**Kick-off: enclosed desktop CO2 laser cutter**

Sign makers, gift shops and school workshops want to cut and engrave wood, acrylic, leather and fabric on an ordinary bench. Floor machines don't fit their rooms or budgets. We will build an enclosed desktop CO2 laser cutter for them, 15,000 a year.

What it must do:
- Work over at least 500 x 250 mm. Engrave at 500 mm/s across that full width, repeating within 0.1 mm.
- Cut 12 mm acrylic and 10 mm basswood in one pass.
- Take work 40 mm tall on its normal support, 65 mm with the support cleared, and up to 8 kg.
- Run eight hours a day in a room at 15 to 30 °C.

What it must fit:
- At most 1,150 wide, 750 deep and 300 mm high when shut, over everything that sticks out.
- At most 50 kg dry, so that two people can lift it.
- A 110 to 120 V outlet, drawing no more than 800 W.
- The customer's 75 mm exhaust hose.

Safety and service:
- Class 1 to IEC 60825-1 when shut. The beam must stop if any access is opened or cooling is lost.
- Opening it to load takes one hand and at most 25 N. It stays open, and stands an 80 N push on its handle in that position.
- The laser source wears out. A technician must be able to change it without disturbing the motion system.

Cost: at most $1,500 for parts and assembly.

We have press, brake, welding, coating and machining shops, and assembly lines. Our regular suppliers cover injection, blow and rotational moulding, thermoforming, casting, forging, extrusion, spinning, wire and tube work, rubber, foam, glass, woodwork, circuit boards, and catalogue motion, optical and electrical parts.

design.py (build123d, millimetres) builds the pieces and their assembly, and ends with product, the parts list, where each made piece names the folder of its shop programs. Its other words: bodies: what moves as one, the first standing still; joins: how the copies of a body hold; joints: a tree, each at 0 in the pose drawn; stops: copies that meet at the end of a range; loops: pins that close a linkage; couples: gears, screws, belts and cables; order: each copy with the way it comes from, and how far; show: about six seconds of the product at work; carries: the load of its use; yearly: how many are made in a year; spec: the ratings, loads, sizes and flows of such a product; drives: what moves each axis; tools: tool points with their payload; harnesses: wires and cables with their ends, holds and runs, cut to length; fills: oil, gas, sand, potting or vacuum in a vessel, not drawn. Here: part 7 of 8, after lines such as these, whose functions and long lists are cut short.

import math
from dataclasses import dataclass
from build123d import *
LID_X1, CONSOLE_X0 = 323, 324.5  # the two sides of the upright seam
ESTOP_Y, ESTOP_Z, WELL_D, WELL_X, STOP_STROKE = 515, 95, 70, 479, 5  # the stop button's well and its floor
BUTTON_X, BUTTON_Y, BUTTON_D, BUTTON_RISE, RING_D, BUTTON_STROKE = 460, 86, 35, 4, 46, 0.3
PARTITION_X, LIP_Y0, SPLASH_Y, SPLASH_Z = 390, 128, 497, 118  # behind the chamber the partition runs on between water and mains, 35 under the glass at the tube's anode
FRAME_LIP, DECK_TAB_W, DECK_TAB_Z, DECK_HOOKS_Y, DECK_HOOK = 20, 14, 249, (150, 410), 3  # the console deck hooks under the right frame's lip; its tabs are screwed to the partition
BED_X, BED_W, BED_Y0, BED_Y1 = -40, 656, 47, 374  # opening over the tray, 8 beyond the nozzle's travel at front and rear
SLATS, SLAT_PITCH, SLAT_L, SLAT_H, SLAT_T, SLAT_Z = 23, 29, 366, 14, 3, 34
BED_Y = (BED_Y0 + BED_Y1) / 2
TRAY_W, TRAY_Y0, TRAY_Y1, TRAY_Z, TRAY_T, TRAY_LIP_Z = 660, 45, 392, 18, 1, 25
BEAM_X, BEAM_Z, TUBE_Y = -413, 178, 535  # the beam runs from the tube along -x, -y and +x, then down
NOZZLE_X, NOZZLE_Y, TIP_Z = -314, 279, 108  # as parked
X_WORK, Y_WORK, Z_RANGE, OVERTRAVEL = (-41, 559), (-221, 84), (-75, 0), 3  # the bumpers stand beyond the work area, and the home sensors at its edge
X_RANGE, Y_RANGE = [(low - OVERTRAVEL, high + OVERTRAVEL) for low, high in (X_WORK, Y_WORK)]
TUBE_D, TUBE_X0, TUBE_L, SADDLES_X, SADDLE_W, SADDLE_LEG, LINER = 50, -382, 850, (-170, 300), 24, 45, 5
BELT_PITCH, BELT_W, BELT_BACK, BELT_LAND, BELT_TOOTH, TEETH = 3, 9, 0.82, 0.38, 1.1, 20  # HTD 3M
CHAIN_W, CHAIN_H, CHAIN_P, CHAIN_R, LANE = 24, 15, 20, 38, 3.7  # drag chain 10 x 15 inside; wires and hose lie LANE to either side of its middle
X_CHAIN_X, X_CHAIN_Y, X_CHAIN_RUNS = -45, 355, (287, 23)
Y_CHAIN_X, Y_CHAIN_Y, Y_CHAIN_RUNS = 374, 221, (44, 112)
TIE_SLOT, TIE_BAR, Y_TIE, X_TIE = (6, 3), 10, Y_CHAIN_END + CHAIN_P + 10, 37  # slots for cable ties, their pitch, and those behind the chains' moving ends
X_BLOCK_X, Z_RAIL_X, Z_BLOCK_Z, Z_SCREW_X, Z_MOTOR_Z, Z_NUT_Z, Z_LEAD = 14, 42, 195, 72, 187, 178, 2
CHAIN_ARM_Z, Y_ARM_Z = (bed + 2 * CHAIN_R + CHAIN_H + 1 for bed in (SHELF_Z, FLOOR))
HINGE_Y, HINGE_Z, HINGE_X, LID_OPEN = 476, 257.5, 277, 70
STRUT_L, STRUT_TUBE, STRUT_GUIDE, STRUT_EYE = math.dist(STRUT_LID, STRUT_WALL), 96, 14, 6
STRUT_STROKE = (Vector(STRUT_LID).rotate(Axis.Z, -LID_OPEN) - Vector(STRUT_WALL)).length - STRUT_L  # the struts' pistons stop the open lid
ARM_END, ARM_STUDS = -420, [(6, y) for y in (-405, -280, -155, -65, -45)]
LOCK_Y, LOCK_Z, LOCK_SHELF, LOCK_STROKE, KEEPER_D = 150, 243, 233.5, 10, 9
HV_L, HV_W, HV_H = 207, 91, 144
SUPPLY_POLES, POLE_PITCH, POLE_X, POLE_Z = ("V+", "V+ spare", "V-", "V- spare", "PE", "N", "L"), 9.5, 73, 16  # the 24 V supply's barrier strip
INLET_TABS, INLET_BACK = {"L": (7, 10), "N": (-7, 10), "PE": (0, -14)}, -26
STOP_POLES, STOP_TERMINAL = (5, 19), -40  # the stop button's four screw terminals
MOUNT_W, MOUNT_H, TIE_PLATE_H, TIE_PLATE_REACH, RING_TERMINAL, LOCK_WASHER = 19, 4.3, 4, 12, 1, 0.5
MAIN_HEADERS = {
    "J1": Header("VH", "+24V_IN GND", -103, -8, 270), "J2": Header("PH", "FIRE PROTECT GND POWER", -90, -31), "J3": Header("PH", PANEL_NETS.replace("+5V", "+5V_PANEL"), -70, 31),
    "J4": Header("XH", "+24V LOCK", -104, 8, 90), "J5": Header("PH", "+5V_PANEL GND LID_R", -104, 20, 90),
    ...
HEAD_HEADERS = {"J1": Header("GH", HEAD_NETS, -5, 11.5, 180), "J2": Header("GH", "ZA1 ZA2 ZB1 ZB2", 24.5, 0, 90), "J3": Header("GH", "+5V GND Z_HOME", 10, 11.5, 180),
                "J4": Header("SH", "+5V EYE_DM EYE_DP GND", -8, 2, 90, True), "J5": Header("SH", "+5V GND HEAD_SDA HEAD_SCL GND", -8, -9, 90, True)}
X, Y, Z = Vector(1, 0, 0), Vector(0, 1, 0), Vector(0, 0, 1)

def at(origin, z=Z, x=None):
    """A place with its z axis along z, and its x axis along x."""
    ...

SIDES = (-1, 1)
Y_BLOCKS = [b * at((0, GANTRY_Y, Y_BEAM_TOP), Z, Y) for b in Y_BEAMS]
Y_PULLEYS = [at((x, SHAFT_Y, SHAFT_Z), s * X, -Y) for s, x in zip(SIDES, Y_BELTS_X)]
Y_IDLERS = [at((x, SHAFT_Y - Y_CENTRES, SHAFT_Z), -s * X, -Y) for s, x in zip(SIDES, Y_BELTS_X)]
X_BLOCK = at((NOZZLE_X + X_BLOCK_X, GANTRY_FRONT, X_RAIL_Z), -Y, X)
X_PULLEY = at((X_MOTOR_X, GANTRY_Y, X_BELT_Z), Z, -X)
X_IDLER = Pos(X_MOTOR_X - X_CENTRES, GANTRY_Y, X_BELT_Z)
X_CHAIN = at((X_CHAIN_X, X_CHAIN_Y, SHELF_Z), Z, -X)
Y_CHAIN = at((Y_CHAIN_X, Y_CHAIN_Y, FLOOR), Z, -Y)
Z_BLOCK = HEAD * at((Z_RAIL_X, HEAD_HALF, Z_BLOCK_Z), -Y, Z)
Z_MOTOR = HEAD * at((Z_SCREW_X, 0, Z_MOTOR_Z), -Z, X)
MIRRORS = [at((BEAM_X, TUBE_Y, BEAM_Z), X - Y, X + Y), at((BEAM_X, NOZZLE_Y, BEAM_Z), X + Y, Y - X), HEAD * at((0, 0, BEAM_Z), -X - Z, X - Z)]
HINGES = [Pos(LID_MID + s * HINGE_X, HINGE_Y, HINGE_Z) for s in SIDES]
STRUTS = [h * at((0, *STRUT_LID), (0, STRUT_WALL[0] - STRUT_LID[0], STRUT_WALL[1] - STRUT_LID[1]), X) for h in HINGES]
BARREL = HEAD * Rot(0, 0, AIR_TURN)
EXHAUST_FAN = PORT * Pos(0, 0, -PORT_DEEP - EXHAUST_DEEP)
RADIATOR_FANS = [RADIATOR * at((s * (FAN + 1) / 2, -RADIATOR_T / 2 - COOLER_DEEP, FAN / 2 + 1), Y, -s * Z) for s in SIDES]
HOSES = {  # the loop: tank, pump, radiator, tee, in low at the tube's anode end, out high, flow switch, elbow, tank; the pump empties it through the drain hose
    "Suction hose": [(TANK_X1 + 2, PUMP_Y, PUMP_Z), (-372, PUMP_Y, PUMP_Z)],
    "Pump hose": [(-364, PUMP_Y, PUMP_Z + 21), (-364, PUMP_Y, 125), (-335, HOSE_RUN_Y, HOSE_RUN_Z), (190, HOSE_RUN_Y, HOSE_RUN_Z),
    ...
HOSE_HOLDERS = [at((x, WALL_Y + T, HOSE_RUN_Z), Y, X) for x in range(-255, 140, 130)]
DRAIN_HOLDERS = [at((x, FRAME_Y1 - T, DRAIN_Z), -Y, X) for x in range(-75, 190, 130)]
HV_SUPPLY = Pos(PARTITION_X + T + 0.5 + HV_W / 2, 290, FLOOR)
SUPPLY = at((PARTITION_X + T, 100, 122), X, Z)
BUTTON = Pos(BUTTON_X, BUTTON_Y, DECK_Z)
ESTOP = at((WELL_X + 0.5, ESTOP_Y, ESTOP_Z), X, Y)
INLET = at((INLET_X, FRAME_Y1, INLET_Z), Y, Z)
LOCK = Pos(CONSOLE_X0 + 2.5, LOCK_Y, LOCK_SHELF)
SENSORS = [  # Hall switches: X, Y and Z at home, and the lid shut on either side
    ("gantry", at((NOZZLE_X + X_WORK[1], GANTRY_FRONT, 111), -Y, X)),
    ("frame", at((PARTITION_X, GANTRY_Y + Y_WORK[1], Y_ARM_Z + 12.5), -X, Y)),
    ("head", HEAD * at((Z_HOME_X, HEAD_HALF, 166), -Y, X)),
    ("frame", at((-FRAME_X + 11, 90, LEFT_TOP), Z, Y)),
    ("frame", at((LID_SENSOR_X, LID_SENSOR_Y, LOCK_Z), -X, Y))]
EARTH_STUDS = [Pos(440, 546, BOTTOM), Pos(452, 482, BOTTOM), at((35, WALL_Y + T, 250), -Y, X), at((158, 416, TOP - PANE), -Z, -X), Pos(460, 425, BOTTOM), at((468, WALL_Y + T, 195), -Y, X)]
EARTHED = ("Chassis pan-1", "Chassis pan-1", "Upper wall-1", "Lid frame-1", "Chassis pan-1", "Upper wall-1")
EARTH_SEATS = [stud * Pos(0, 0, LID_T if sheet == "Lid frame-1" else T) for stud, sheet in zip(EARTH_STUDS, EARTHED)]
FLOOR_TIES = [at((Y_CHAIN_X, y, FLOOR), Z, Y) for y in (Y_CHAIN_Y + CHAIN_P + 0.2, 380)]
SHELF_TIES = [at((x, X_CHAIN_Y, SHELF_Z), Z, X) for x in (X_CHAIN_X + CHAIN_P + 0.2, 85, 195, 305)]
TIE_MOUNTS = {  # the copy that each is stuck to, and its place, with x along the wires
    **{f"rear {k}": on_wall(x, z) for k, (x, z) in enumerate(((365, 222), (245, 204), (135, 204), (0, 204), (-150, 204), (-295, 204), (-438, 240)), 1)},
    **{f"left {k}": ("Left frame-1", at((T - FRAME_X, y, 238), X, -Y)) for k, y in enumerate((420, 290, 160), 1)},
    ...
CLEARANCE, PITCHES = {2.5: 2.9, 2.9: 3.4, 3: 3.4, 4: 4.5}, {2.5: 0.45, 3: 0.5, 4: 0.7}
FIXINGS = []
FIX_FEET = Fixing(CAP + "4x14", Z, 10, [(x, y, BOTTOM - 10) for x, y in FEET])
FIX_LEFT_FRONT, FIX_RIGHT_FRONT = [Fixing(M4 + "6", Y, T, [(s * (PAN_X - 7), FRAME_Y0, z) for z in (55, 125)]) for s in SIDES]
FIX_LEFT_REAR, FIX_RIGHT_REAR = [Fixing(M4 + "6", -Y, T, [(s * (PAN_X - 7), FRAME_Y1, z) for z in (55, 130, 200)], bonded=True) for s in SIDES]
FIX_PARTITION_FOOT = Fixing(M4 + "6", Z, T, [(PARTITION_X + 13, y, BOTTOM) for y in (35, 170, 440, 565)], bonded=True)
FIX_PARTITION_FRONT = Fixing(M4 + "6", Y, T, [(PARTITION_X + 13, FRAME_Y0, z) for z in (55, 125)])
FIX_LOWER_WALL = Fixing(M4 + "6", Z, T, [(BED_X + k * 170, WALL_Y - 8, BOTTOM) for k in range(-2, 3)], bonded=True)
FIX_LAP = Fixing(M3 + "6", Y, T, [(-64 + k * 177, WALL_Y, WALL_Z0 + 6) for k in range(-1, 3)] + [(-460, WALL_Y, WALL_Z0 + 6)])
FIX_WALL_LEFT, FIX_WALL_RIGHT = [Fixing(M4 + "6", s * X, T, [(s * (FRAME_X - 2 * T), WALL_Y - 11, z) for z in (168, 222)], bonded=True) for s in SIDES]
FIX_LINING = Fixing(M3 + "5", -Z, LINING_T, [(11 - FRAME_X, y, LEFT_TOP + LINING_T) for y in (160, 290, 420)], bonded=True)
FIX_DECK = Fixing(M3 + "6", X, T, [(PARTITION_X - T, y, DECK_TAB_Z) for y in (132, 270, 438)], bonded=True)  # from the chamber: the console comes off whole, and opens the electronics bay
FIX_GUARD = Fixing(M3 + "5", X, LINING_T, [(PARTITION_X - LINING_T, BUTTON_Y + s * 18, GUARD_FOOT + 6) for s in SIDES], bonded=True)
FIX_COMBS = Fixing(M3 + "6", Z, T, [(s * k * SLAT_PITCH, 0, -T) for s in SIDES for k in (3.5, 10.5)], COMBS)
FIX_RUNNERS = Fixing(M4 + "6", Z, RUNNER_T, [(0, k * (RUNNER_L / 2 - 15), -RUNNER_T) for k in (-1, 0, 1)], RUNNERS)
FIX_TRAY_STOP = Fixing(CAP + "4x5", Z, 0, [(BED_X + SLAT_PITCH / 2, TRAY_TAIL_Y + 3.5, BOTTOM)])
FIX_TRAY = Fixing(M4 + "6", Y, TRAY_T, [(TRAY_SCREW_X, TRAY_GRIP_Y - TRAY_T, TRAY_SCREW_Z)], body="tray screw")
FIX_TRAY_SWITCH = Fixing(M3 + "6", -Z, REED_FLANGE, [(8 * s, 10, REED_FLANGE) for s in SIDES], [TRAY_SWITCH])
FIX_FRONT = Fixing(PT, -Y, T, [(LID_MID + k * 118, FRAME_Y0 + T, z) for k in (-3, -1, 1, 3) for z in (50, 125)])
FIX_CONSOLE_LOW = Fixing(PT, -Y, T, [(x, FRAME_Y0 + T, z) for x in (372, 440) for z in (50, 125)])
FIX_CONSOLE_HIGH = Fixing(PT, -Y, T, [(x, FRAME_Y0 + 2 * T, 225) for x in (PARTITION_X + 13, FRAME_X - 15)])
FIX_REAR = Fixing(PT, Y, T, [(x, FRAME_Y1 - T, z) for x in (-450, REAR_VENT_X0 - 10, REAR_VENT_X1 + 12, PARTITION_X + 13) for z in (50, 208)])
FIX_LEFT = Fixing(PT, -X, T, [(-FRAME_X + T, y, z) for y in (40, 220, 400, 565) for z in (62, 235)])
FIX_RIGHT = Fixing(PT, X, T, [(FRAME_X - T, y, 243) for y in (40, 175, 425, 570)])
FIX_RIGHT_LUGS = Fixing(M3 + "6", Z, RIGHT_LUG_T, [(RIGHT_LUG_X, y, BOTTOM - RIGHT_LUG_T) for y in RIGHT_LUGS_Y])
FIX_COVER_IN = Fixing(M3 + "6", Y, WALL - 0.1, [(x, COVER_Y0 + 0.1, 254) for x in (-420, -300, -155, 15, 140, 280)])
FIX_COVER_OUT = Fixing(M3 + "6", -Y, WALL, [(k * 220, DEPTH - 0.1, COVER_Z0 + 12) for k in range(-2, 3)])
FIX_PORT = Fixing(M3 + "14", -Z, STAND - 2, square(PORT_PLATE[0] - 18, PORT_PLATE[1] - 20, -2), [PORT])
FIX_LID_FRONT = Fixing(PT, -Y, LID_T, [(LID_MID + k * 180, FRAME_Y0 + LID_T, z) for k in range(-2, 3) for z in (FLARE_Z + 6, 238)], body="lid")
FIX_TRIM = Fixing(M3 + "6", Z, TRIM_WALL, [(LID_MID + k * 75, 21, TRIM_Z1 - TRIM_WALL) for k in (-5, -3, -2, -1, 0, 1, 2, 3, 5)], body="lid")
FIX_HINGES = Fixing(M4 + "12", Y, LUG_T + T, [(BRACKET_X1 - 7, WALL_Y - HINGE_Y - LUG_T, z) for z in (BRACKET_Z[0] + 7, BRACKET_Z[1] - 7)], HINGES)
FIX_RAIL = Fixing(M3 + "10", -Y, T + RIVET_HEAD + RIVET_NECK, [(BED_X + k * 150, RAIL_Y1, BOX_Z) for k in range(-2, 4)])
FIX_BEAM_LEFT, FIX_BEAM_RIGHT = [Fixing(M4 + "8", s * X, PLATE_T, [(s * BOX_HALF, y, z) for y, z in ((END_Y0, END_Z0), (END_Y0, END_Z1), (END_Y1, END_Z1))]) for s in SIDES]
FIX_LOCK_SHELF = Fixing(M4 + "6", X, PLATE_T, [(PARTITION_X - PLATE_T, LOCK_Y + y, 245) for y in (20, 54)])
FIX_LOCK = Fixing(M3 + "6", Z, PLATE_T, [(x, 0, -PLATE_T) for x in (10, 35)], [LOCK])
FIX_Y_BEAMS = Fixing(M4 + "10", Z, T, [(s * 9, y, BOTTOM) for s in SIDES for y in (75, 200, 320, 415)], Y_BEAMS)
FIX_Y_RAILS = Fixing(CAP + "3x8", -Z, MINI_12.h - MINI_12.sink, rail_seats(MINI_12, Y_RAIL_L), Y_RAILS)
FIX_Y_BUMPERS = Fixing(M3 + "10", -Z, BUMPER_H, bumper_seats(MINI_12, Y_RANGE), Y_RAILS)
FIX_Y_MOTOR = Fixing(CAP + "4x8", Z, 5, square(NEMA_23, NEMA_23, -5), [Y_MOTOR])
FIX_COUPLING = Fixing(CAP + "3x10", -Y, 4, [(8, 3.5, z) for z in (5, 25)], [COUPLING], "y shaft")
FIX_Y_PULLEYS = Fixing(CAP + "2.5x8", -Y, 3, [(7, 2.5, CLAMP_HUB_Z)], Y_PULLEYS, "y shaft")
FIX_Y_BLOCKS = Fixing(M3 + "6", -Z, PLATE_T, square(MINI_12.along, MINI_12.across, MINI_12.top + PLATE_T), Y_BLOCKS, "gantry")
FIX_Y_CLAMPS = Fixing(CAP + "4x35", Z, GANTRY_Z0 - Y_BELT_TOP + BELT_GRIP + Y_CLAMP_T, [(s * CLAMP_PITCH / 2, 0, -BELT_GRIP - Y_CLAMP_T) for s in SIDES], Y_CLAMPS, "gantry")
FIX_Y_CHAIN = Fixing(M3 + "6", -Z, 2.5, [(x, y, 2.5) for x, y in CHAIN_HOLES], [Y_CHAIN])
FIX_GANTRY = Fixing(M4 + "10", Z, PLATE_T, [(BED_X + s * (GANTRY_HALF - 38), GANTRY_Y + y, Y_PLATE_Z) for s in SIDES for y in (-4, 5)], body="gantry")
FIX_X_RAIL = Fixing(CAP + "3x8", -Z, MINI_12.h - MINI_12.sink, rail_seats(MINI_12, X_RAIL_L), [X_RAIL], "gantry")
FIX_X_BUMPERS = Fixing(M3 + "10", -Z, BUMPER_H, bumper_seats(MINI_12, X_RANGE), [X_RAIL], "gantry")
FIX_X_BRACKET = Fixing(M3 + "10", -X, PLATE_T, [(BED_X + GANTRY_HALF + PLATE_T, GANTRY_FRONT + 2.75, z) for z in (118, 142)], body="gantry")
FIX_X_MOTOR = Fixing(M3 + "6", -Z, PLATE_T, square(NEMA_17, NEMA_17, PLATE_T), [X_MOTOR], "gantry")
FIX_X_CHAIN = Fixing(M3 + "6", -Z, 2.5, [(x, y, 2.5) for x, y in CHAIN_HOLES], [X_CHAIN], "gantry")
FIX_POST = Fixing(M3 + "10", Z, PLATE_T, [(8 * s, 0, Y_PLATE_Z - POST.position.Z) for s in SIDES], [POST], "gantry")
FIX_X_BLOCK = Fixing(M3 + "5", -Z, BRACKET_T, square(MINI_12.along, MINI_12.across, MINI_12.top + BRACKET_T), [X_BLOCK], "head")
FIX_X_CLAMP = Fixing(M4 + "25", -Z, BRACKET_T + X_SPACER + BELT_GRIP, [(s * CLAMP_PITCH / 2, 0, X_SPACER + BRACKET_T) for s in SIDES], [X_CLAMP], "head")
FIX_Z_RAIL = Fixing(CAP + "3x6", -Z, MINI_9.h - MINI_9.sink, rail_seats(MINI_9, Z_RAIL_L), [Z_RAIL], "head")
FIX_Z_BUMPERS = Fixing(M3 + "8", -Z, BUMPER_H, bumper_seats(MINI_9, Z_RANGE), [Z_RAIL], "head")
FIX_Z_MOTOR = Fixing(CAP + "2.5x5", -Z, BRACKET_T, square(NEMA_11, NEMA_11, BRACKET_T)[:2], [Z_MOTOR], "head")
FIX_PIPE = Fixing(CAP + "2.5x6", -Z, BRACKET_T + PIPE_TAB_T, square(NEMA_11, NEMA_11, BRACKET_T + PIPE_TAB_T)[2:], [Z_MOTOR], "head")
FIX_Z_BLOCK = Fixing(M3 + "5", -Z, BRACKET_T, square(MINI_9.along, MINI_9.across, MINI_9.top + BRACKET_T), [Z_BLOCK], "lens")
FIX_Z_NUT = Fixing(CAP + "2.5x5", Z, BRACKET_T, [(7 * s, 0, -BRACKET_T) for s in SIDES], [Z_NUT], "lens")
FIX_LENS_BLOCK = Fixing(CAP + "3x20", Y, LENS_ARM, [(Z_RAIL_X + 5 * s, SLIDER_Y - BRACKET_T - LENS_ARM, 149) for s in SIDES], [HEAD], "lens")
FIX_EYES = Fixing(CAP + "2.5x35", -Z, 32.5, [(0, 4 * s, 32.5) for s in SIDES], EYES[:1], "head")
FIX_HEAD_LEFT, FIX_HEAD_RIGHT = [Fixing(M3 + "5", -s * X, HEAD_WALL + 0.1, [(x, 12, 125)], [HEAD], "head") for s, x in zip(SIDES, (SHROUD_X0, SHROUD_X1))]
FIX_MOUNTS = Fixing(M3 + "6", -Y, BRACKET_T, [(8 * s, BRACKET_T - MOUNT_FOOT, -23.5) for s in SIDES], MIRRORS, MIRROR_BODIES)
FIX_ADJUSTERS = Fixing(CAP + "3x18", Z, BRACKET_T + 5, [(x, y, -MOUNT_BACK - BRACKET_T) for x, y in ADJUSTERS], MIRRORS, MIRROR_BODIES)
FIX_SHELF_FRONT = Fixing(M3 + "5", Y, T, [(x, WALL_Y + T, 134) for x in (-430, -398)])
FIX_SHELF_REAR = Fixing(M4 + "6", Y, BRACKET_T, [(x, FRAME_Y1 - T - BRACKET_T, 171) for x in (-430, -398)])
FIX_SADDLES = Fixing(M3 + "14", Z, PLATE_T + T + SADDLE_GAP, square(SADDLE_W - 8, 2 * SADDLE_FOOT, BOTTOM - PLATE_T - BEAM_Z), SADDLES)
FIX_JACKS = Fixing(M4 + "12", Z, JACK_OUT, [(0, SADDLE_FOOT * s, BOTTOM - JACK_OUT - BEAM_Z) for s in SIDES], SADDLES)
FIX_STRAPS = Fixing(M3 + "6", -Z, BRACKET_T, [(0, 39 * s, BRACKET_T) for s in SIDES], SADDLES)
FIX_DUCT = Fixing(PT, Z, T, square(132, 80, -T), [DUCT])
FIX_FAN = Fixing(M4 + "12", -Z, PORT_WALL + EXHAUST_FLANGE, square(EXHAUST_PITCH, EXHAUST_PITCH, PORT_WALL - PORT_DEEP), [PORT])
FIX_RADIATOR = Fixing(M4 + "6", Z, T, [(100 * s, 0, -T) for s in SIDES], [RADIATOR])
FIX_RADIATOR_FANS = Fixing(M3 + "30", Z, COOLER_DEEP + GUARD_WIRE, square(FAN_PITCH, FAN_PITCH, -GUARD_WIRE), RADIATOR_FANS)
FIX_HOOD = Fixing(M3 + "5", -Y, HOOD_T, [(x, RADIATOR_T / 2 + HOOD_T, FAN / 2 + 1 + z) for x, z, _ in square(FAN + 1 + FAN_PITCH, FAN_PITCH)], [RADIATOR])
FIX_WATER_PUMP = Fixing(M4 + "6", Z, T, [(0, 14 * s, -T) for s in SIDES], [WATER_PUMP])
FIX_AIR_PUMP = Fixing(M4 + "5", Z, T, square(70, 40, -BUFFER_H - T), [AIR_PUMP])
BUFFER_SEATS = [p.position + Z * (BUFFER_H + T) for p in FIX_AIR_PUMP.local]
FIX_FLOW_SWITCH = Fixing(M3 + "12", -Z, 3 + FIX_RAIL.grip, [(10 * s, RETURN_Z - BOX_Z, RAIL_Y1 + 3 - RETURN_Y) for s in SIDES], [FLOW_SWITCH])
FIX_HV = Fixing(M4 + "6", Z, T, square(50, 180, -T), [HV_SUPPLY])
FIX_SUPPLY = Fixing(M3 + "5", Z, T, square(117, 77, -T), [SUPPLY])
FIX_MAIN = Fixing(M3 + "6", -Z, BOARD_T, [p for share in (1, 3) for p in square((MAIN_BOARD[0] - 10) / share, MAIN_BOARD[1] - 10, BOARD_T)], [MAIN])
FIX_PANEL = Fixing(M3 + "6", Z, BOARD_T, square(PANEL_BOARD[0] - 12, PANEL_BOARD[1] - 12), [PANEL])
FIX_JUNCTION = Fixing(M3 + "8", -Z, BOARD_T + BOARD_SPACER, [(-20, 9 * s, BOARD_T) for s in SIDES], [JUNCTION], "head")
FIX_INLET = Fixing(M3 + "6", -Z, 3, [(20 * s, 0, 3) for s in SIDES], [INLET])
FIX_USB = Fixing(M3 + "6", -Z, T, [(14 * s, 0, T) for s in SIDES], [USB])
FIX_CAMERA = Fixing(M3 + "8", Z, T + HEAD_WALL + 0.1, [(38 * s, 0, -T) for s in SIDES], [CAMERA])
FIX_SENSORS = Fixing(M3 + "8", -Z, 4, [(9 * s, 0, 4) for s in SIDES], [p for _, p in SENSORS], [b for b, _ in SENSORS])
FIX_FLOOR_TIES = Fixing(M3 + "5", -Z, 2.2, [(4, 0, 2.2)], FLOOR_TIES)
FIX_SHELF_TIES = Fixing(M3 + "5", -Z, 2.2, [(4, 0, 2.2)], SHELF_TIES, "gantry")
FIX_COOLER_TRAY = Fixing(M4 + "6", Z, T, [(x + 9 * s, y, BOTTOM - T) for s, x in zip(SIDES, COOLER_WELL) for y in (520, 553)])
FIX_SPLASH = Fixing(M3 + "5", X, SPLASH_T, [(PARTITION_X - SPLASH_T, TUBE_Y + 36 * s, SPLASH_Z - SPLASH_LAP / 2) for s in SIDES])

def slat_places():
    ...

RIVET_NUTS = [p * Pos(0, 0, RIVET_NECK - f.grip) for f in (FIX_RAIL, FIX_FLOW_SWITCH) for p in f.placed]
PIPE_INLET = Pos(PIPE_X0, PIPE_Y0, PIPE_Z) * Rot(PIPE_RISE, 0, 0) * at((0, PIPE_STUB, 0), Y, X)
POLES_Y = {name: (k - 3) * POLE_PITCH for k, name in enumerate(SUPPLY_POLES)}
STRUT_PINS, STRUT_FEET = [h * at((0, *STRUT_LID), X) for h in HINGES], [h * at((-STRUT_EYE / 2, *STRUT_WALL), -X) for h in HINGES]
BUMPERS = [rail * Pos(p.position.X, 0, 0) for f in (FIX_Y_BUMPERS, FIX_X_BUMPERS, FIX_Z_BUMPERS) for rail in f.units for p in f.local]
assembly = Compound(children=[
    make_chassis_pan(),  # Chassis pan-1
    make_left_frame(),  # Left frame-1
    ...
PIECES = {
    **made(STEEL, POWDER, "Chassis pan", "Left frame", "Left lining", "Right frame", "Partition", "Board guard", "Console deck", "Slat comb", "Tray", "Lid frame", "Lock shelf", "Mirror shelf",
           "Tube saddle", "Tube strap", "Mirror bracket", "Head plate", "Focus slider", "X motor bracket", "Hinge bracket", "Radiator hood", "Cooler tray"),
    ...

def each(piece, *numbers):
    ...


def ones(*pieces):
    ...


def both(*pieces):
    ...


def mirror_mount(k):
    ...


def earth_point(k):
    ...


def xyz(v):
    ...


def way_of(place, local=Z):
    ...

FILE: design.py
LID_STUDS, LID_NUTS = [each(piece, *range(1, 2 * len(ARM_STUDS) + 1)) for piece in ("Lid stud", "Nut M4")]
BEAM_NUTS = each("Rivet nut", *range(1, len(RIVET_NUTS) + 1))
MAIN_STANDOFFS, PANEL_STANDOFFS = each("Standoff", *range(1, 9)), each("Standoff", *range(9, 13))
MOUNT_COPIES = {name: f"Tie mount-{k}" for k, name in enumerate(TIE_MOUNTS, 1)}
HOLDER_COPIES = each("Hose holder", *range(1, len(HOSE_HOLDERS) + 1))
DRAIN_HOLDER_COPIES = [f"Hose holder-{k}" for k, _ in enumerate(DRAIN_HOLDERS, len(HOSE_HOLDERS) + 1)]
BODIES = {
    "frame": [],
    "lid": ones("Lid frame", "Lid tape", "Laser window", "Glare film", "Lid front", "Handle strip") + both("Hinge arm", "Hinge neck") + LID_STUDS + LID_NUTS + earth_point(4)
    + each("Magnet", 4, 5) + both("Strut screw", "Strut bush", "Strut nut") + each("Pivot bush", 1, 2, 3, 4),
    "gantry": ones("Left carriage plate", "Right carriage plate", "Gantry beam", "X rail", "X motor bracket", "X motor", "X idler axle", "X belt", "X chain", "Mirror post", "Sensor")
    + both("Y carriage", "Y belt block", "Y belt clamp") + each("Bumper", 5, 6) + each("Tie plate", 3, 4, 5, 6) + ["Magnet-2", "Nut M5-3", "Chain end-2"] + each("Chain nut", 3, 4) + mirror_mount(2),
    "head": ones("X carriage", "Head plate", "Head cover", "X belt block", "X belt clamp", "Z rail", "Z motor", "Head camera", "Range finder", "Head board", "Magnet", "Air pipe", "Pipe tab", "Pipe ferrule")
    + both("Board spacer", "Chain nut") + each("Bumper", 7, 8) + ["Sensor-3", "Chain end-1"] + mirror_mount(3),
    "lens": ones("Z carriage", "Z nut", "Focus slider", "Lens block", "Lens barrel", "Nozzle", "Lens", "Lens seal", "Air elbow") + ["Optic ring-4", "Magnet-3", "Set screw M3x4-1"],
    "y shaft": ones("Cross shaft", "Coupling", "Y motor shaft") + both("Y pulley", "Shaft spacer", "Bearing inner ring"),
    "x pulley": ones("X motor shaft", "X pulley", "Set screw M3x5"),
    "x idler": ones("X idler"),
    "z screw": ones("Z screw"),
    "exhaust rotor": ones("Exhaust fan rotor"),
    "tray": ["Tray-1", "Magnet-6"],
    "tray screw": [],
    "lock bolt": ones("Lock bolt"),
    "start button": ones("Start button", "Start switch plunger"),
    "stop head": ones("Stop head"),
    "rocker": ones("Mains rocker"),
}
HANDS = list(enumerate(("left", "right"), 1))
for k, hand in HANDS:
    BODIES |= {f"{hand} strut tube": each("Strut tube", k), f"{hand} strut rod": each("Strut rod", k), f"{hand} y idler": each("Y idler", k), f"{hand} radiator rotor": each("Radiator fan rotor", k)}
for fixing in FIXINGS:
    for unit, body in enumerate(fixing.bodies):
        BODIES[body] += fixing.copies[fixing.of(unit)]

COOLANT_LOOP = ones("Tank port", "Water pump", "Radiator", "Drain tee", "Laser tube", "Flow switch", "Return elbow") + ["Tank port-2"]
JOINS = [
    ["Lid tape-1", "Lid frame-1", "glue"], ["Laser window-1", "Lid tape-1", "glue"], ["Glare film-1", "Laser window-1", "glue"],
    ["Light ring-1", "Console deck-1", "glue"], ["Camera-1", "Camera housing-1", "glue"], ["Camera cover-1", "Camera housing-1", "glue"],
    ["Camera window-1", "Camera cover-1", "glue"], ["Tank pad-1", "Mirror shelf-1", "glue"], ["Duct seal-1", "Exhaust duct-1", "glue"],
    *[[plate, "Hinge beam-1", "weld"] for plate in both("Beam end", "Hinge bracket")],  # MAG fillets, in a jig
    *[[f"Hinge neck-{k}", f"Hinge arm-{k}", "weld"] for k in (1, 2)], *[[nut, "Hinge beam-1", "stake"] for nut in BEAM_NUTS],
    *[[bush, f"Hinge neck-{k}", "press"] for k in (1, 2) for bush in each("Pivot bush", 2 * k - 1, 2 * k)],
    *[[tape, other, "glue"] for tape in both("Pane tape") for other in ones("Console deck", "Pane mask")], ["Pane mask-1", "Console pane-1", "glue"],
    *[[pad, "Chassis pan-1", "glue"] for pad in both("Sill pad")],
    *[[f"Lamp strip-{k}", f"{wall}-1", "glue"] for k, wall in enumerate(("Left frame", "Partition"), 1)],
    *[[f"Magnet-{k}", f"{carrier}-1", "glue"] for k, carrier in enumerate(("Head plate", "Right carriage plate", "Focus slider", "Lid frame", "Lid frame", "Tray"), 1)],
    # studs, standoffs and the tray's nut are self-clinching: the sheet flows into their grooves as they are pressed in
    *[[stud, "Lid frame-1", "press"] for stud in LID_STUDS],
    *[[standoff, "Partition-1", "press"] for standoff in MAIN_STANDOFFS], *[[standoff, "Console deck-1", "press"] for standoff in PANEL_STANDOFFS],
    *[[f"Earth stud-{k}", sheet, "press"] for k, sheet in enumerate(EARTHED, 1)], ["Tray nut-1", "Chassis pan-1", "press"],
    *[[MOUNT_COPIES[name], carrier, "glue"] for name, (carrier, _) in TIE_MOUNTS.items()],
    *[[holder, "Upper wall-1", "glue"] for holder in HOLDER_COPIES], *[[holder, "Chassis pan-1", "glue"] for holder in DRAIN_HOLDER_COPIES],
    ["Aerial-1", "Right panel-1", "glue"], ["Air pipe-1", "Pipe tab-1", "solder"], ["Pipe ferrule-1", "Air pipe-1", "solder"],
    *[[f"Tank seal-{k}", other, "press"] for k in (1, 2) for other in ("Tank-1", f"Tank port-{k}")],
    *[[f"Bearing outer ring-{k}", f"Y beam-{k}", "press"] for k in (1, 2)],
    *[[ring, "Cross shaft-1", "glue"] for ring in both("Bearing inner ring")],
    *[["Coupling-1", shaft, "clamp"] for shaft in ones("Cross shaft", "Y motor shaft")], *[[pulley, "Cross shaft-1", "clamp"] for pulley in both("Y pulley")],
    *[[dowel, "Y beam-1", "press"] for dowel in both("Dowel")], ["Terminal cover-1", "Supply-1", "snap"],
    *[[f"Slat-{k + 1}", comb, "rests"] for k in range(SLATS) for comb in both("Slat comb")],
    *[[f"Hose clip-{2 * k + end}", f"{hose}-1", "clamp"] for k, hose in enumerate(HOSES) for end in (1, 2)],
    *[[f"{hose}-1", barbed, "press"] for hose, ends in zip(HOSES, [*zip(COOLANT_LOOP, COOLANT_LOOP[1:]), ones("Drain tee", "Drain plug")]) for barbed in ends],
    *[[end, "Laser tube-1", "glue"] for end in both("Laser tube end")], ["Anode boot-1", "Laser tube end-2", "press"], ["Output cap-1", "Laser tube end-1", "press"],
    ["Output coupler-1", "Laser tube end-1", "glue"], ["Tube reflector-1", "Laser tube end-2", "glue"],
    *[[f"Tube strap-{k}", f"Tube liner-{k}", "clamp"] for k in (1, 2)], *[[liner, "Laser tube-1", "press"] for liner in both("Tube liner")],
    *[[part, "Panel board-1", "solder"] for part in ones("Display", "Start switch")],
]


def joint(name, kind, on, moves, place, axis, span=None, **more):
    return {"name": name, "type": kind, "on": on, "moves": moves, "at": xyz(place.position), "axis": xyz(axis), **({"range": list(span)} if span else {}), **more}


def rotor(name, on, place, axis):
    return joint(name, "hinge", on, name, place, axis)


def stops(name, span, low, high):
    return [{"joint": name, "at": end, "between": list(pair)} for end, pair in zip(span, (low, high))]


TRAY_OUT, ROCKER_THROW, TRAY_SCREW_OUT = 400, 18, 12 * 360

JOINTS = [
    joint("y axis", "slide", "frame", "gantry", Y_BLOCKS[0], Y, Y_RANGE),
    joint("x axis", "slide", "gantry", "head", X_BLOCK, X, X_RANGE),
    joint("z axis", "slide", "head", "lens", Z_BLOCK, Z, Z_RANGE),
    rotor("y shaft", "frame", Y_PULLEYS[0], -X), rotor("x pulley", "gantry", X_PULLEY, Z), rotor("x idler", "gantry", X_IDLER, Z), rotor("z screw", "head", Z_MOTOR, -Z),
    rotor("exhaust rotor", "frame", EXHAUST_FAN, Y),
    joint("lid", "hinge", "frame", "lid", HINGES[0], -X, (0, LID_OPEN), holds_by=ones("Strut tube", "Strut rod")),
    joint("lid lock", "slide", "frame", "lock bolt", LOCK * Pos(0, 0, LOCK_Z - LOCK_SHELF), -X, (0, LOCK_STROKE)),
    joint("start", "slide", "frame", "start button", BUTTON, -Z, (0, BUTTON_STROKE), holds_by=ones("Start switch", "Start switch plunger")),
    joint("emergency stop", "slide", "frame", "stop head", ESTOP, -X, (0, STOP_STROKE), holds_by=ones("Stop body", "Stop head")),
    joint("mains switch", "hinge", "frame", "rocker", INLET * Pos(0, 14, 2), way_of(INLET, Y), (0, ROCKER_THROW), holds_by=ones("Mains inlet", "Mains rocker")),
    joint("tray screw", "screw", "frame", "tray screw", FIX_TRAY.placed[0], -Y, (0, TRAY_SCREW_OUT), pitch=PITCHES[4], comes_out=True),
    joint("tray", "slide", "frame", "tray", Pos(BED_X, BED_Y, TRAY_LIP_Z), -Y, (0, TRAY_OUT), comes_out=True, after={"tray screw": TRAY_SCREW_OUT}),
]
LOOPS = []
for k, hand in HANDS:
    strut = STRUTS[k - 1]
    JOINTS += [rotor(f"{hand} y idler", "frame", Y_IDLERS[k - 1], -X), rotor(f"{hand} radiator rotor", "frame", RADIATOR_FANS[k - 1], Y),
               joint(f"{hand} strut eye", "hinge", "lid", f"{hand} strut tube", strut, X),
               joint(f"{hand} strut", "slide", f"{hand} strut tube", f"{hand} strut rod", strut, way_of(strut), (0, round(STRUT_STROKE + 0.005, 2)))]
    LOOPS.append({"between": [f"{hand} strut rod", "frame"], "at": xyz((strut * Pos(0, 0, STRUT_L)).position), "axis": xyz(X)})

STOPS = [*stops("y axis", Y_RANGE, ("Y carriage-1", "Bumper-1"), ("Y carriage-1", "Bumper-2")),
         *stops("x axis", X_RANGE, ("X carriage-1", "Bumper-5"), ("X carriage-1", "Bumper-6")),
         *stops("z axis", Z_RANGE, ("Z carriage-1", "Bumper-7"), ("Z carriage-1", "Bumper-8")),
         *stops("lid", (0, LID_OPEN), ("Handle strip-1", "Sill pad-1"), ("Strut tube-1", "Strut rod-1")),
         {"joint": "tray", "at": 0, "between": ["Tray-1", FIX_TRAY_STOP.copies[0]]}]

BELT_TURN = 360 / (TEETH * BELT_PITCH)  # degrees of a pulley for each mm of belt
COUPLES = [
    {"follows": "y shaft", "drive": "y axis", "ratio": BELT_TURN, "between": ["Y pulley-1", "Y belt clamp-1"], "belt": "Y belt-1"},
    {"follows": "x pulley", "drive": "x axis", "ratio": BELT_TURN, "between": ["X pulley-1", "X belt clamp-1"], "belt": "X belt-1"},
    {"follows": "x idler", "drive": "x pulley", "between": ["X idler-1", "X pulley-1"], "belt": "X belt-1"},
    *[{"follows": f"{hand} y idler", "drive": "y shaft", "between": [f"Y idler-{k}", f"Y pulley-{k}"], "belt": f"Y belt-{k}"} for k, hand in HANDS],
    {"follows": "z screw", "drive": "z axis", "ratio": 360 / Z_LEAD, "between": ["Z screw-1", "Z nut-1"], "unit": True},
]


def drive(name, by, rated, peak, speed):
    return {"joint": name, "by": by, "rated": rated, "peak": peak, "speed": speed, "brake": False}


AXIS_FORCES = {"x axis": 22, "y axis": 62, "z axis": 30}  # N, at half the steppers' holding torque
DRIVES = [
    drive("x axis", ones("X motor", "X motor shaft"), AXIS_FORCES["x axis"], 44, 600),
    drive("y axis", ones("Y motor", "Y motor shaft"), AXIS_FORCES["y axis"], 125, 400),
    drive("z axis", ones("Z motor", "Z screw"), AXIS_FORCES["z axis"], 60, 20),  # without current, the screw's friction and the motor's detent hold the slider's 2 N
    drive("lid lock", ones("Lock solenoid", "Lock bolt"), 3, 6, 200),
    drive("exhaust rotor", ones("Exhaust fan", "Exhaust fan rotor"), 0.02, 0.035, 42000),
    *[drive(f"{hand} radiator rotor", [f"Radiator fan-{k}", f"Radiator fan rotor-{k}"], 0.012, 0.02, 18000) for k, hand in HANDS],
]


# ---------------------------------------------------------------- order of assembly
def put(names, way=None, travel=30, **more):
    return {"put": names.split(", ") if isinstance(names, str) else names, **({"from": xyz(way), "travel": travel} if way else {}), **more}


def along(names, *moves, **more):
    return put(names, path=[xyz(m) for m in moves], **more)


def screw_in(*fixings, unit=None, by=()):
    """A step for each fixing and each way that its screws go; by: further moves, outward, that bring them there."""
    steps = []
    for f in fixings:
        ways = {}
        for name, place in zip(f.copies[f.of(unit)], f.placed[f.of(unit)]):
            ways.setdefault(tuple(xyz(way_of(place))), []).append(name)
        for way, screws_here in ways.items():
            steps += [along(names, Vector(way) * (f.length + 1), *by) if by else put(names, way, f.length + 1) for names in (f.washers, screws_here) if names]
    return steps


def group(name, way, travel, *steps):
    """Built aside, then put in; way may be a list of moves."""
    return [{"group": name, "steps": list(steps)}, along([f"@{name}"], *way) if isinstance(way, list) else put([f"@{name}"], way, travel)]


def mirror_steps(k, travel):
    back, (bracket, holder, mirror, ring, *small) = way_of(MIRRORS[k - 1], -Z), mirror_mount(k)
    springs, nuts = small[:3], small[3:]
    return group(f"mirror mount {k}", way_of(MIRRORS[k - 1], Y), travel, put(holder), put(mirror, back), put(ring, back), put(springs, back), put(bracket, back),
                 *screw_in(FIX_ADJUSTERS, unit=k - 1), put(nuts, -back)) + screw_in(FIX_MOUNTS, unit=k - 1)


def way_steps(k):
    out = X * SIDES[k - 1]
    return group(f"y way {k}", out, 60, put(f"Y beam-{k}"), put(f"Bearing outer ring-{k}, Bearing inner ring-{k}", -out), put(f"Y rail-{k}", Z), *screw_in(FIX_Y_RAILS, unit=k - 1),
                 put(f"Y carriage-{k}", Y, 150), put(each("Bumper", 2 * k - 1, 2 * k), Z), *screw_in(FIX_Y_BUMPERS, unit=k - 1),
                 put(f"Y idler-{k}, Y idler axle-{k}", -out), put(f"Nut M5-{k}", out))


def tie_mounts(carrier, way):
    return put([MOUNT_COPIES[name] for name, (on, _) in TIE_MOUNTS.items() if on == carrier], way, 10)


def earth_steps(*numbers):
    return [put(f"Earth {piece}-{k}", s * way_of(EARTH_STUDS[k - 1])) for k in numbers for piece, s in (("stud", -1), ("washer", 1))]


def earth_nuts(*numbers):
    """Once the ring terminals are on."""
    return [put(f"Earth nut-{k}", way_of(EARTH_STUDS[k - 1]), 12) for k in numbers]


def clip_on(hose, *ends):
    """The clips at a hose's first and second end."""
    return put([f"Hose clip-{2 * list(HOSES).index(f'{hose} hose') + end}" for end in ends], in_place="opened")


def hose_on(hose, *ends):
    return [put(f"{hose} hose-1", in_place="threaded"), clip_on(hose, *ends)]


def under_lid(name, place, *first):
    """In past the lid's right edge, before the console is fitted."""
    start = sum(first, place.position)
    return along(name, *first, Z * (205 - start.Z), X * ((LID_X1 + PARTITION_X) / 2 - start.X), Z * 100)


def through_bed(name, place, *first):
    """In between the two slats on the right, before the tray is fitted."""
    start = sum(first, place.position)
    return along(name, *first, X * (BED_X + slat_places()[-1] - SLAT_PITCH / 2 - start.X), Y * (BED_Y - start.Y), -Z * 260)


ORDER = [
    put("Chassis pan-1"), put("Tray nut-1", -Z), *earth_steps(1, 2, 5), put(each("Foot", 1, 2, 3, 4), -Z), *screw_in(FIX_FEET, FIX_TRAY_STOP), put("Cooler tray-1", -Z), *screw_in(FIX_COOLER_TRAY),
    put(both("Tray runner"), -Z), *screw_in(FIX_RUNNERS), put(both("Slat comb"), Z, 240), *screw_in(FIX_COMBS), put("Tray switch-1", Z), *screw_in(FIX_TRAY_SWITCH), put(both("Sill pad"), Z), tie_mounts("Chassis pan-1", Z),
    *group("left frame", -X, 60, put("Left frame-1"), put("Sensor-4", Z), *screw_in(FIX_SENSORS, unit=3), put("Lamp strip-1", X), tie_mounts("Left frame-1", X)), *screw_in(FIX_LEFT_FRONT, FIX_LEFT_REAR),
    put("Left panel-1", -X, 60), *screw_in(FIX_LEFT), put("Front panel-1", -Y), *screw_in(FIX_FRONT),
    *group("lower wall", Z, 260, put("Lower wall-1"), put("Large grommet-1, Grommet-4", Y), tie_mounts("Lower wall-1", Y),
           put("Exhaust duct-1", Y), *screw_in(FIX_DUCT), put("Duct seal-1", Y)), *screw_in(FIX_LOWER_WALL),
    *group("y drive", Z, 260, put("Cross shaft-1"), put("Y pulley-1", -X, 70), put("Y pulley-2", X, 90), *screw_in(FIX_Y_PULLEYS), put("Shaft spacer-1", -X, 50), put("Shaft spacer-2", X, 70),
           *way_steps(1), *way_steps(2), put(both("Dowel"), -Z), put("Coupling-1", X), *screw_in(FIX_COUPLING), *[put(belt, in_place="threaded") for belt in both("Y belt")]), *screw_in(FIX_Y_BEAMS, unit=0),
    put(both("Tie plate"), Z, 100), *screw_in(FIX_FLOOR_TIES), put("Y chain-1", Z, 100), *screw_in(FIX_Y_CHAIN, by=[Z * 15, X * 30, Z * 100]),
    *group("partition", [X * 20, Z * 260], None, put("Partition-1"), put(MAIN_STANDOFFS, -X), put(both("Grommet") + ["Large grommet-2"], X), tie_mounts("Partition-1", X),
           put("Y motor-1, Y motor shaft-1", X), *screw_in(FIX_Y_MOTOR),
           put("Supply-1, Main board-1", X, 40), *screw_in(FIX_SUPPLY, FIX_MAIN), put("Sensor-2, Lamp strip-2", -X), *screw_in(FIX_SENSORS, unit=1),
           *group("lid lock", -X, 30, put("Lock shelf-1"), put("Lock solenoid-1, Lock bolt-1", Z), put("Sensor-5", Z), *screw_in(FIX_LOCK), *screw_in(FIX_SENSORS, unit=4)),
           *screw_in(FIX_LOCK_SHELF), put("Board guard-1, Splash guard-1", -X), *screw_in(FIX_GUARD, FIX_SPLASH)), *screw_in(FIX_PARTITION_FOOT, FIX_PARTITION_FRONT),
    put("Mains inlet-1, Mains rocker-1", Y, 50), put("USB socket-1", -Y), *screw_in(FIX_INLET, FIX_USB), *earth_nuts(1),
    put("Right frame-1", X, 60), *screw_in(FIX_RIGHT_FRONT, FIX_RIGHT_REAR), put("HV supply-1", X, 120), *screw_in(FIX_HV),
    *group("right panel", X, 110, put("Right panel-1"), put("Stop plate-1", X, 50), put("Stop body-1, Stop head-1", X, 60), put("Stop nut-1", -X), put("Stop contacts-1, Aerial-1", -X)),
    *screw_in(FIX_RIGHT, by=[-X * 20, Z * 60]), *screw_in(FIX_RIGHT_LUGS), *earth_nuts(2), along("Terminal cover-1", X * 20, Z * 100),
    put("Console front-1", -Y, 60), *screw_in(FIX_CONSOLE_LOW, FIX_CONSOLE_HIGH, by=[Y * 23, Z * 240]),
    *group("rear panel", Y, 30, put("Rear panel-1"), put("Socket-1, Five-pin socket-1", Y), put(both("Socket nut"), -Y)), *screw_in(FIX_REAR),
    *group("cooler", Z, 260, put("Radiator-1"), *[put(f"Radiator fan-{k}, Radiator fan rotor-{k}", -Y) for k in (1, 2)], put(both("Fan guard"), -Y), *screw_in(FIX_RADIATOR_FANS),
           put("Radiator hood-1", Y), *screw_in(FIX_HOOD)), *screw_in(FIX_RADIATOR),
    *group("air pump", Z, 260, put("Air pump-1"), *[put(f"Pump mount-{k}, Pump mount top-{k}, Pump mount base-{k}", -Z) for k in (1, 2, 3, 4)]), *screw_in(FIX_AIR_PUMP),
    *group("tank", Z, 260, put("Tank-1"), put("Tank seal-1", X), put("Tank seal-2", Z, 100), put("Tank port-1", X), put("Tank port-2", Z, 100), put("Suction hose-1", X), put("Water pump-1", X),
           clip_on("Suction", 1, 2), put("Tank hose-1", Z, 120), clip_on("Tank", 2)), *screw_in(FIX_WATER_PUMP),
    *group("mirror shelf", Z, 150, put("Mirror shelf-1"), put("Tank pad-1", -Z, 40)), *screw_in(FIX_SHELF_FRONT, FIX_SHELF_REAR), *mirror_steps(1, 120),
    put(each("Jack plate", 1, 2, 3, 4), -Z), *screw_in(FIX_JACKS), put(both("Tube saddle"), Z, 260), *screw_in(FIX_SADDLES),
    along(MOUNT_COPIES["ports 3"], -Y * 12, X * 25, Z * 170), put("Feed hose-1", in_place="threaded"), along("Drain tee-1", X * 15, Z * 170), clip_on("Feed", 1, 2), *hose_on("Inlet", 1),
    put(each("Slat", *range(1, SLATS + 1)), Z, 100),
    *group("gantry", Z, 200, put("Gantry beam-1"), put("X rail-1, Sensor-1", -Y), *screw_in(FIX_X_RAIL), *screw_in(FIX_SENSORS, unit=0),
           put("X chain-1", Z), put(each("Tie plate", 3, 4, 5, 6), Z), *screw_in(FIX_X_CHAIN, FIX_SHELF_TIES),
           *group("head", -X, 220, put("Head plate-1"), put("Chain end-1", -Z), put(both("Chain nut"), Z),
                  put("X carriage-1, Magnet-1", Y), *screw_in(FIX_X_BLOCK), put("Z rail-1, Sensor-3", -Y), *screw_in(FIX_Z_RAIL), *screw_in(FIX_SENSORS, unit=2),
                  put("Z motor-1, Z screw-1", Z, 110), *screw_in(FIX_Z_MOTOR, FIX_PIPE), *group("air pipe", X, 40, put("Pipe tab-1"), put("Air pipe-1", -Z), put("Pipe ferrule-1", way_of(PIPE_INLET))),
                  *group("slider", -Z, 140, put("Focus slider-1"), put("Z carriage-1, Magnet-3", Y), put("Z nut-1", Z), *screw_in(FIX_Z_BLOCK, FIX_Z_NUT)),
                  put(each("Bumper", 7, 8), -Y), *screw_in(FIX_Z_BUMPERS)),
           put(each("Bumper", 5, 6), -Y, 10), *screw_in(FIX_X_BUMPERS),
           *group("x drive", X, 60, put("X motor bracket-1"), put("X motor-1, X motor shaft-1", Z), *screw_in(FIX_X_MOTOR), put("X pulley-1", -Z), put("Set screw M3x5-1", -X, 12)), *screw_in(FIX_X_BRACKET),
           put("X idler-1, X idler axle-1", Z), along("Nut M5-3", -Z * 10, -X * 40), put("X belt-1", in_place="threaded"), along("X belt block-1", -X * 24, Z * 80), put("X belt clamp-1", Z, 26), *screw_in(FIX_X_CLAMP),
           *mirror_steps(3, 60), put("Head camera-1", -Y, 50), put("Range finder-1", -Y), *screw_in(FIX_EYES), put(both("Board spacer"), Z), put("Head board-1", Z), *screw_in(FIX_JUNCTION),
           *group("focus", -Y, 60, put("Lens block-1"),
                  *group("barrel", -Z, 40, put("Lens barrel-1"), put("Lens-1", Z), put("Lens seal-1", Z), put("Optic ring-4", Z), put("Nozzle-1", -Z), put("Air elbow-1", way_of(BARREL, X))),
                  put("Set screw M3x4-1", -Y)), *screw_in(FIX_LENS_BLOCK),
           *group("left carriage", -Z, 120, put("Left carriage plate-1"), put("Mirror post-1", Z), *screw_in(FIX_POST), *mirror_steps(2, 40)),
           *group("right carriage", -Z, 30, put("Right carriage plate-1"), put("Magnet-2", Z), put("Chain end-2", -Z), put(each("Chain nut", 3, 4), Z)), *screw_in(FIX_GANTRY)), *screw_in(FIX_Y_BLOCKS, by=[Y * 60, Z * 170]),
    *screw_in(FIX_Y_BEAMS, unit=1),  # each pair with the gantry pushed over it
    put(both("Y belt block"), Y, 65), *[along(f"Y belt clamp-{k}", -X * 25 * s, Y * 65) for k, s in enumerate(SIDES, 1)], *screw_in(FIX_Y_CLAMPS, by=[-Y * 100]),
    *group("upper wall", Z, 150, put("Upper wall-1"), *earth_steps(3, 6),
           *group("hinge beam", -Z, 130, put("Hinge beam-1"), put("Beam end-1", -X), put("Beam end-2", X), put(both("Hinge bracket"), -Y), put(BEAM_NUTS, Y)),
           put(both("Strut bracket"), -Y), *screw_in(FIX_HINGES, FIX_RAIL), put("Grommet-3, Small grommet-1", Y), tie_mounts("Upper wall-1", Y), put(HOLDER_COPIES, Y),
           *[put(f"Strut tube-{k}, Strut rod-{k}", -Y) for k in (1, 2)], put(both("Strut foot screw") + both("Strut bush"), -X), put(both("Lock nut M5"), X),
           *group("camera", -Y, 30, put("Camera housing-1"), put(both("Nut M3") + ["Camera-1"], -Z)), *group("flow", Y, 40, put("Flow switch-1"), put("Return hose-1", -X), put("Return elbow-1", -X), clip_on("Return", 1, 2)),
           *screw_in(FIX_CAMERA, FIX_FLOW_SWITCH)),
    *screw_in(FIX_LAP, by=[-Y * 62, Z * 150]), *screw_in(FIX_WALL_LEFT, FIX_WALL_RIGHT), *screw_in(FIX_BEAM_LEFT, FIX_BEAM_RIGHT, by=[Y * 24 + Z * 8, Z * 80]),
    clip_on("Tank", 1), *hose_on("Pump", 1, 2), put(DRAIN_HOLDER_COPIES, Z, 40), *hose_on("Drain", 1), along("Drain plug-1", -X * 15, Z * 80), clip_on("Drain", 2),
    *group("exhaust port", Y, 110, put("Exhaust port-1"), put("Exhaust fan-1, Exhaust fan rotor-1", -Y), *screw_in(FIX_FAN),
           *[along(f"Fan nut-{k}", -Y * 8, X * math.copysign(30, p.position.X)) for k, p in enumerate(FIX_FAN.local, 1)]), *screw_in(FIX_PORT),
    # the looms are laid and plugged here, while the rear bay is empty above pumps and cooler
    *earth_nuts(5, 6), put("Tank cap-1", Z, 70), put("Left lining-1", Z, 110), *screw_in(FIX_LINING),
    *group("camera cover", [-Z * 2, -Y * 80, Z * 100], None, put("Camera cover-1"), put("Camera window-1", -Z)),
    along("Head cover-1", -Y * 60, Z * 180), *screw_in(FIX_HEAD_LEFT, FIX_HEAD_RIGHT, by=[-Y * 60, Z * 150]),
    {"group": "lid", "steps": [
        put("Lid frame-1"), put(LID_STUDS, Z), *earth_steps(4), put("Magnet-4", -Z), put("Magnet-5", -X), put("Lid front-1", -Y, 60), *screw_in(FIX_LID_FRONT),
        put("Handle strip-1", -Z), *screw_in(FIX_TRIM), put("Lid tape-1", Z),
        *group("glass", Z, 30, put("Laser window-1"), put("Glare film-1", -Z)),  # in a jig that places the glass from the frame's studs
        *[step for k in (1, 2) for step in group(f"arm {k}", -Z, 30, put(f"Hinge arm-{k}"), put(f"Hinge neck-{k}", -X), put(f"Pivot bush-{2 * k - 1}", -X), put(f"Pivot bush-{2 * k}", X))], put(LID_NUTS, -Z)]},
    along("@lid", -Z * 10.5, -Y * 26, Z * 100, turn={"at": xyz(HINGES[0].position), "axis": xyz(-X), "angle": LID_OPEN - 2}),  # hooked in while it stands open
    along(both("Hinge screw"), -X * 21, Z * 30), along(both("Hinge nut"), X * 8, Z * 30),
    *[under_lid(f"Strut {piece}-{k}", pin, first, Y * 70) for piece, first in (("screw", X * 31), ("nut", -X * 12)) for k, pin in enumerate(STRUT_PINS, 1)],
    # the glass goes in last, as it does when it is changed
    *group("tube", [Z * 52, Y * 8, Z * 90], None, put(["Laser tube-1", *both("Laser tube end"), *ones("Anode boot", "Tube reflector", "Output coupler", "Output cap")]), put(both("Tube liner"), in_place="wound")),
    clip_on("Inlet", 2), along(both("Tube strap"), Z * 100, turn={"at": [0, TUBE_Y + SADDLE_LEG, BEAM_Z], "axis": xyz(-X), "angle": 43}),
    along(FIX_STRAPS.copies[::2], Z * 50, Y * 45, Z * 60), put(FIX_STRAPS.copies[1::2], Z, 100), *hose_on("Outlet", 1, 2),
    put("Tube cover-1", Z, 60), *screw_in(FIX_COVER_OUT), *[under_lid(name, place, -Y * 25) for name, place in zip(FIX_COVER_IN.copies, FIX_COVER_IN.placed)],
    *[under_lid(f"Earth nut-{k}", EARTH_SEATS[k - 1], way_of(EARTH_SEATS[k - 1]) * 15) for k in (3, 4)],
    *group("console", [-X * (DECK_HOOK + 0.4), Z * 40], None, put("Console deck-1"), put(PANEL_STANDOFFS + ["Light ring-1"], Z), put("Start button-1", -Z),
           *group("panel", -Z, 30, put("Panel board-1"), put("Display-1", Z), put("Start switch-1, Start switch plunger-1", Z)), *screw_in(FIX_PANEL)),
    *[through_bed(name, place, -X * 10, -Z * 24) for name, place in zip(FIX_DECK.washers + FIX_DECK.copies, 2 * FIX_DECK.placed)], put(both("Pane tape"), Z), *group("pane", Z, 30, put("Console pane-1"), put("Pane mask-1", -Z)),
    *group("tray", -Y, 420, put("Tray-1"), put("Magnet-6", Z)), *screw_in(FIX_TRAY),
]


# ---------------------------------------------------------------- wiring and air lines
def headers(board, *refs, **more):
    return {ref if board == "Main" else f"{board} {ref}": {"board": f"{board} board-1", "ref": ref, "keyed": "coloured housing and label", **more} for ref in refs}

def end(copy, by, place, **more):
    """The wires leave along the z axis of place, and stand in a row along its x axis."""
    return {"on": copy, "by": by, "at": xyz(place.position), "out": xyz(way_of(place)), "row": xyz(way_of(place, X)), **more}


def plug(copy, unit, socket):
    return end(copy, f"JST {socket.series} {socket.pins}", unit * socket.mouth, keyed="label; the branch is cut to reach its own unit")


def sensor_lead(k, side):
    return end(f"Sensor-{k}", "lead", SENSORS[k - 1][1] * at((13 * side, 0, 3), side * X, Y))


def inlet_tab(name):
    return end("Mains inlet-1", "spade 4.8", INLET * at((*INLET_TABS[name], INLET_BACK), -Z, Y))


def stop_terminal(pole, side):
    return end("Stop contacts-1", "ferrule", ESTOP * at((pole * STOP_POLES[0], side * STOP_POLES[1], STOP_TERMINAL), side * Y, X))


def earth_ring(k, way):
    return end(f"Earth stud-{k}", "ring M4", EARTH_SEATS[k - 1] * at((0, 0, LOCK_WASHER), way, Z))


def supply_forks(*poles):
    middle = sum(POLES_Y[pole] for pole in poles) / len(poles)
    return end("Supply-1", "fork", SUPPLY * at((POLE_X, middle, POLE_Z), X, Z), pins={pole: xyz((SUPPLY * Pos(POLE_X, POLES_Y[pole], POLE_Z)).position) for pole in poles})


def hv_terminals(x, poles, pitch):
    return end("HV supply-1", "ferrule", HV_SUPPLY * Pos(x, 5 - HV_L / 2, HV_H), pitch=pitch)


def tie(copy, place, way=X):
    return {"tie": copy, "at": xyz(place.position), "along": xyz(way_of(place, way))}


def mounts(d, *names):
    """Ties round a bundle d across."""
    return {name: tie(MOUNT_COPIES[name], TIE_MOUNTS[name][1] * Pos(0, 0, MOUNT_H + d / 2 + 0.2)) for name in names}


def breakout(point, way):
    return {"at": list(point), "along": xyz(Vector(way).normalized())}


def tape(copy, point, way):
    return {"by": "tape", "on": copy, **breakout(point, way)}


def chain_ties(lane, d):
    """Along the floor, behind the Y chain's moving end, along the gantry's shelf, and behind the X chain's moving end."""
    floor = {f"floor {k}": tie(f"Tie plate-{k}", p * Pos(TIE_PLATE_REACH, -lane, CHAIN_H / 2), -X) for k, p in enumerate(FLOOR_TIES, 1)}
    shelf = {f"shelf {k}": tie(f"Tie plate-{k + len(FLOOR_TIES)}", p * Pos(TIE_PLATE_REACH, lane, CHAIN_H / 2), -X) for k, p in enumerate(SHELF_TIES, 1)}
    return floor | shelf | {"carriage": tie("Right carriage plate-1", Pos(Y_CHAIN_X + lane, Y_TIE, Y_ARM_Z - d / 2 - 1), -Y),
                            "arm": tie("Head plate-1", Pos(NOZZLE_X + X_TIE, X_CHAIN_Y + lane, CHAIN_ARM_Z - d / 2 - 1), -X)}


def on_head(x, y, z):
    return [NOZZLE_X + x, NOZZLE_Y + y, z]


def wires(ref, to, size, colours, amps, first=1, there=1):
    """From a header's pins, from first on, to the other end's, from there on."""
    board, _, name = ref.rpartition(" ")
    nets = (HEAD_HEADERS if board else MAIN_HEADERS)[name].nets.split()
    return [[nets[first + k - 1], f"{ref}.{first + k}", f"{to}.{there + k}", f"{size} {colour}", amps] for k, colour in enumerate(colours.split())]


def usb_cable(ref, to, amps):
    cores = zip(MAIN_HEADERS[ref].nets.split(), ("red", "white", "green", "black", "grey"), (amps, 0.02, 0.02, amps, 0))
    return {"kind": "4x0.08 screened USB cable with drain wire", "d": USB_D, "from": ref, "to": to, "cores": [[net, str(k), str(k), *rest] for k, (net, *rest) in enumerate(cores, 1)]}


def harness(name, ends, holds, runs, wires=(), cables=(), after=FIX_PORT.copies[-1]):
    return {"name": name, "after": after, "ends": ends, "holds": holds, "runs": runs, "wires": list(wires), "cables": list(cables)}


def in_chain(copy, place, runs, fixed, length, moving):
    bend = place * Pos(runs[0] + CHAIN_R, 0, CHAIN_H / 2 + CHAIN_R)
    return {"via": [fixed, length, xyz(bend.position), moving], "chain": True, "in": copy}


def covered(cover, *via):
    return {"via": list(via), "cover": cover}


USB_D, PAIR, PHASES, HALL = 2.8, "red black", "black green red blue", "brown blue black"
MAINS_AMPS, HV_AMPS, TUBE_AMPS = 6.4, 4.4, 0.022
MAINS_WIRES = {"L": "AWG16 brown 600 V", "N": "AWG16 blue 600 V", "PE": "AWG16 green-yellow 600 V"}
Y_LOOP, X_LOOP = in_chain("Y chain-1", Y_CHAIN, Y_CHAIN_RUNS, "floor 1", 341, "carriage"), in_chain("X chain-1", X_CHAIN, X_CHAIN_RUNS, "shelf 1", 497, "arm")
HARNESSES = [
    harness("Earth lead", {"inlet": inlet_tab("PE"), "stud": earth_ring(1, -Y)}, {}, [["inlet", 105, [417, 528, 74], [420, 514, 46], [436, 516, 35], "stud"]],
            [["PE", "inlet.1", "stud.1", MAINS_WIRES["PE"]]], after=FIX_USB.copies[-1]),
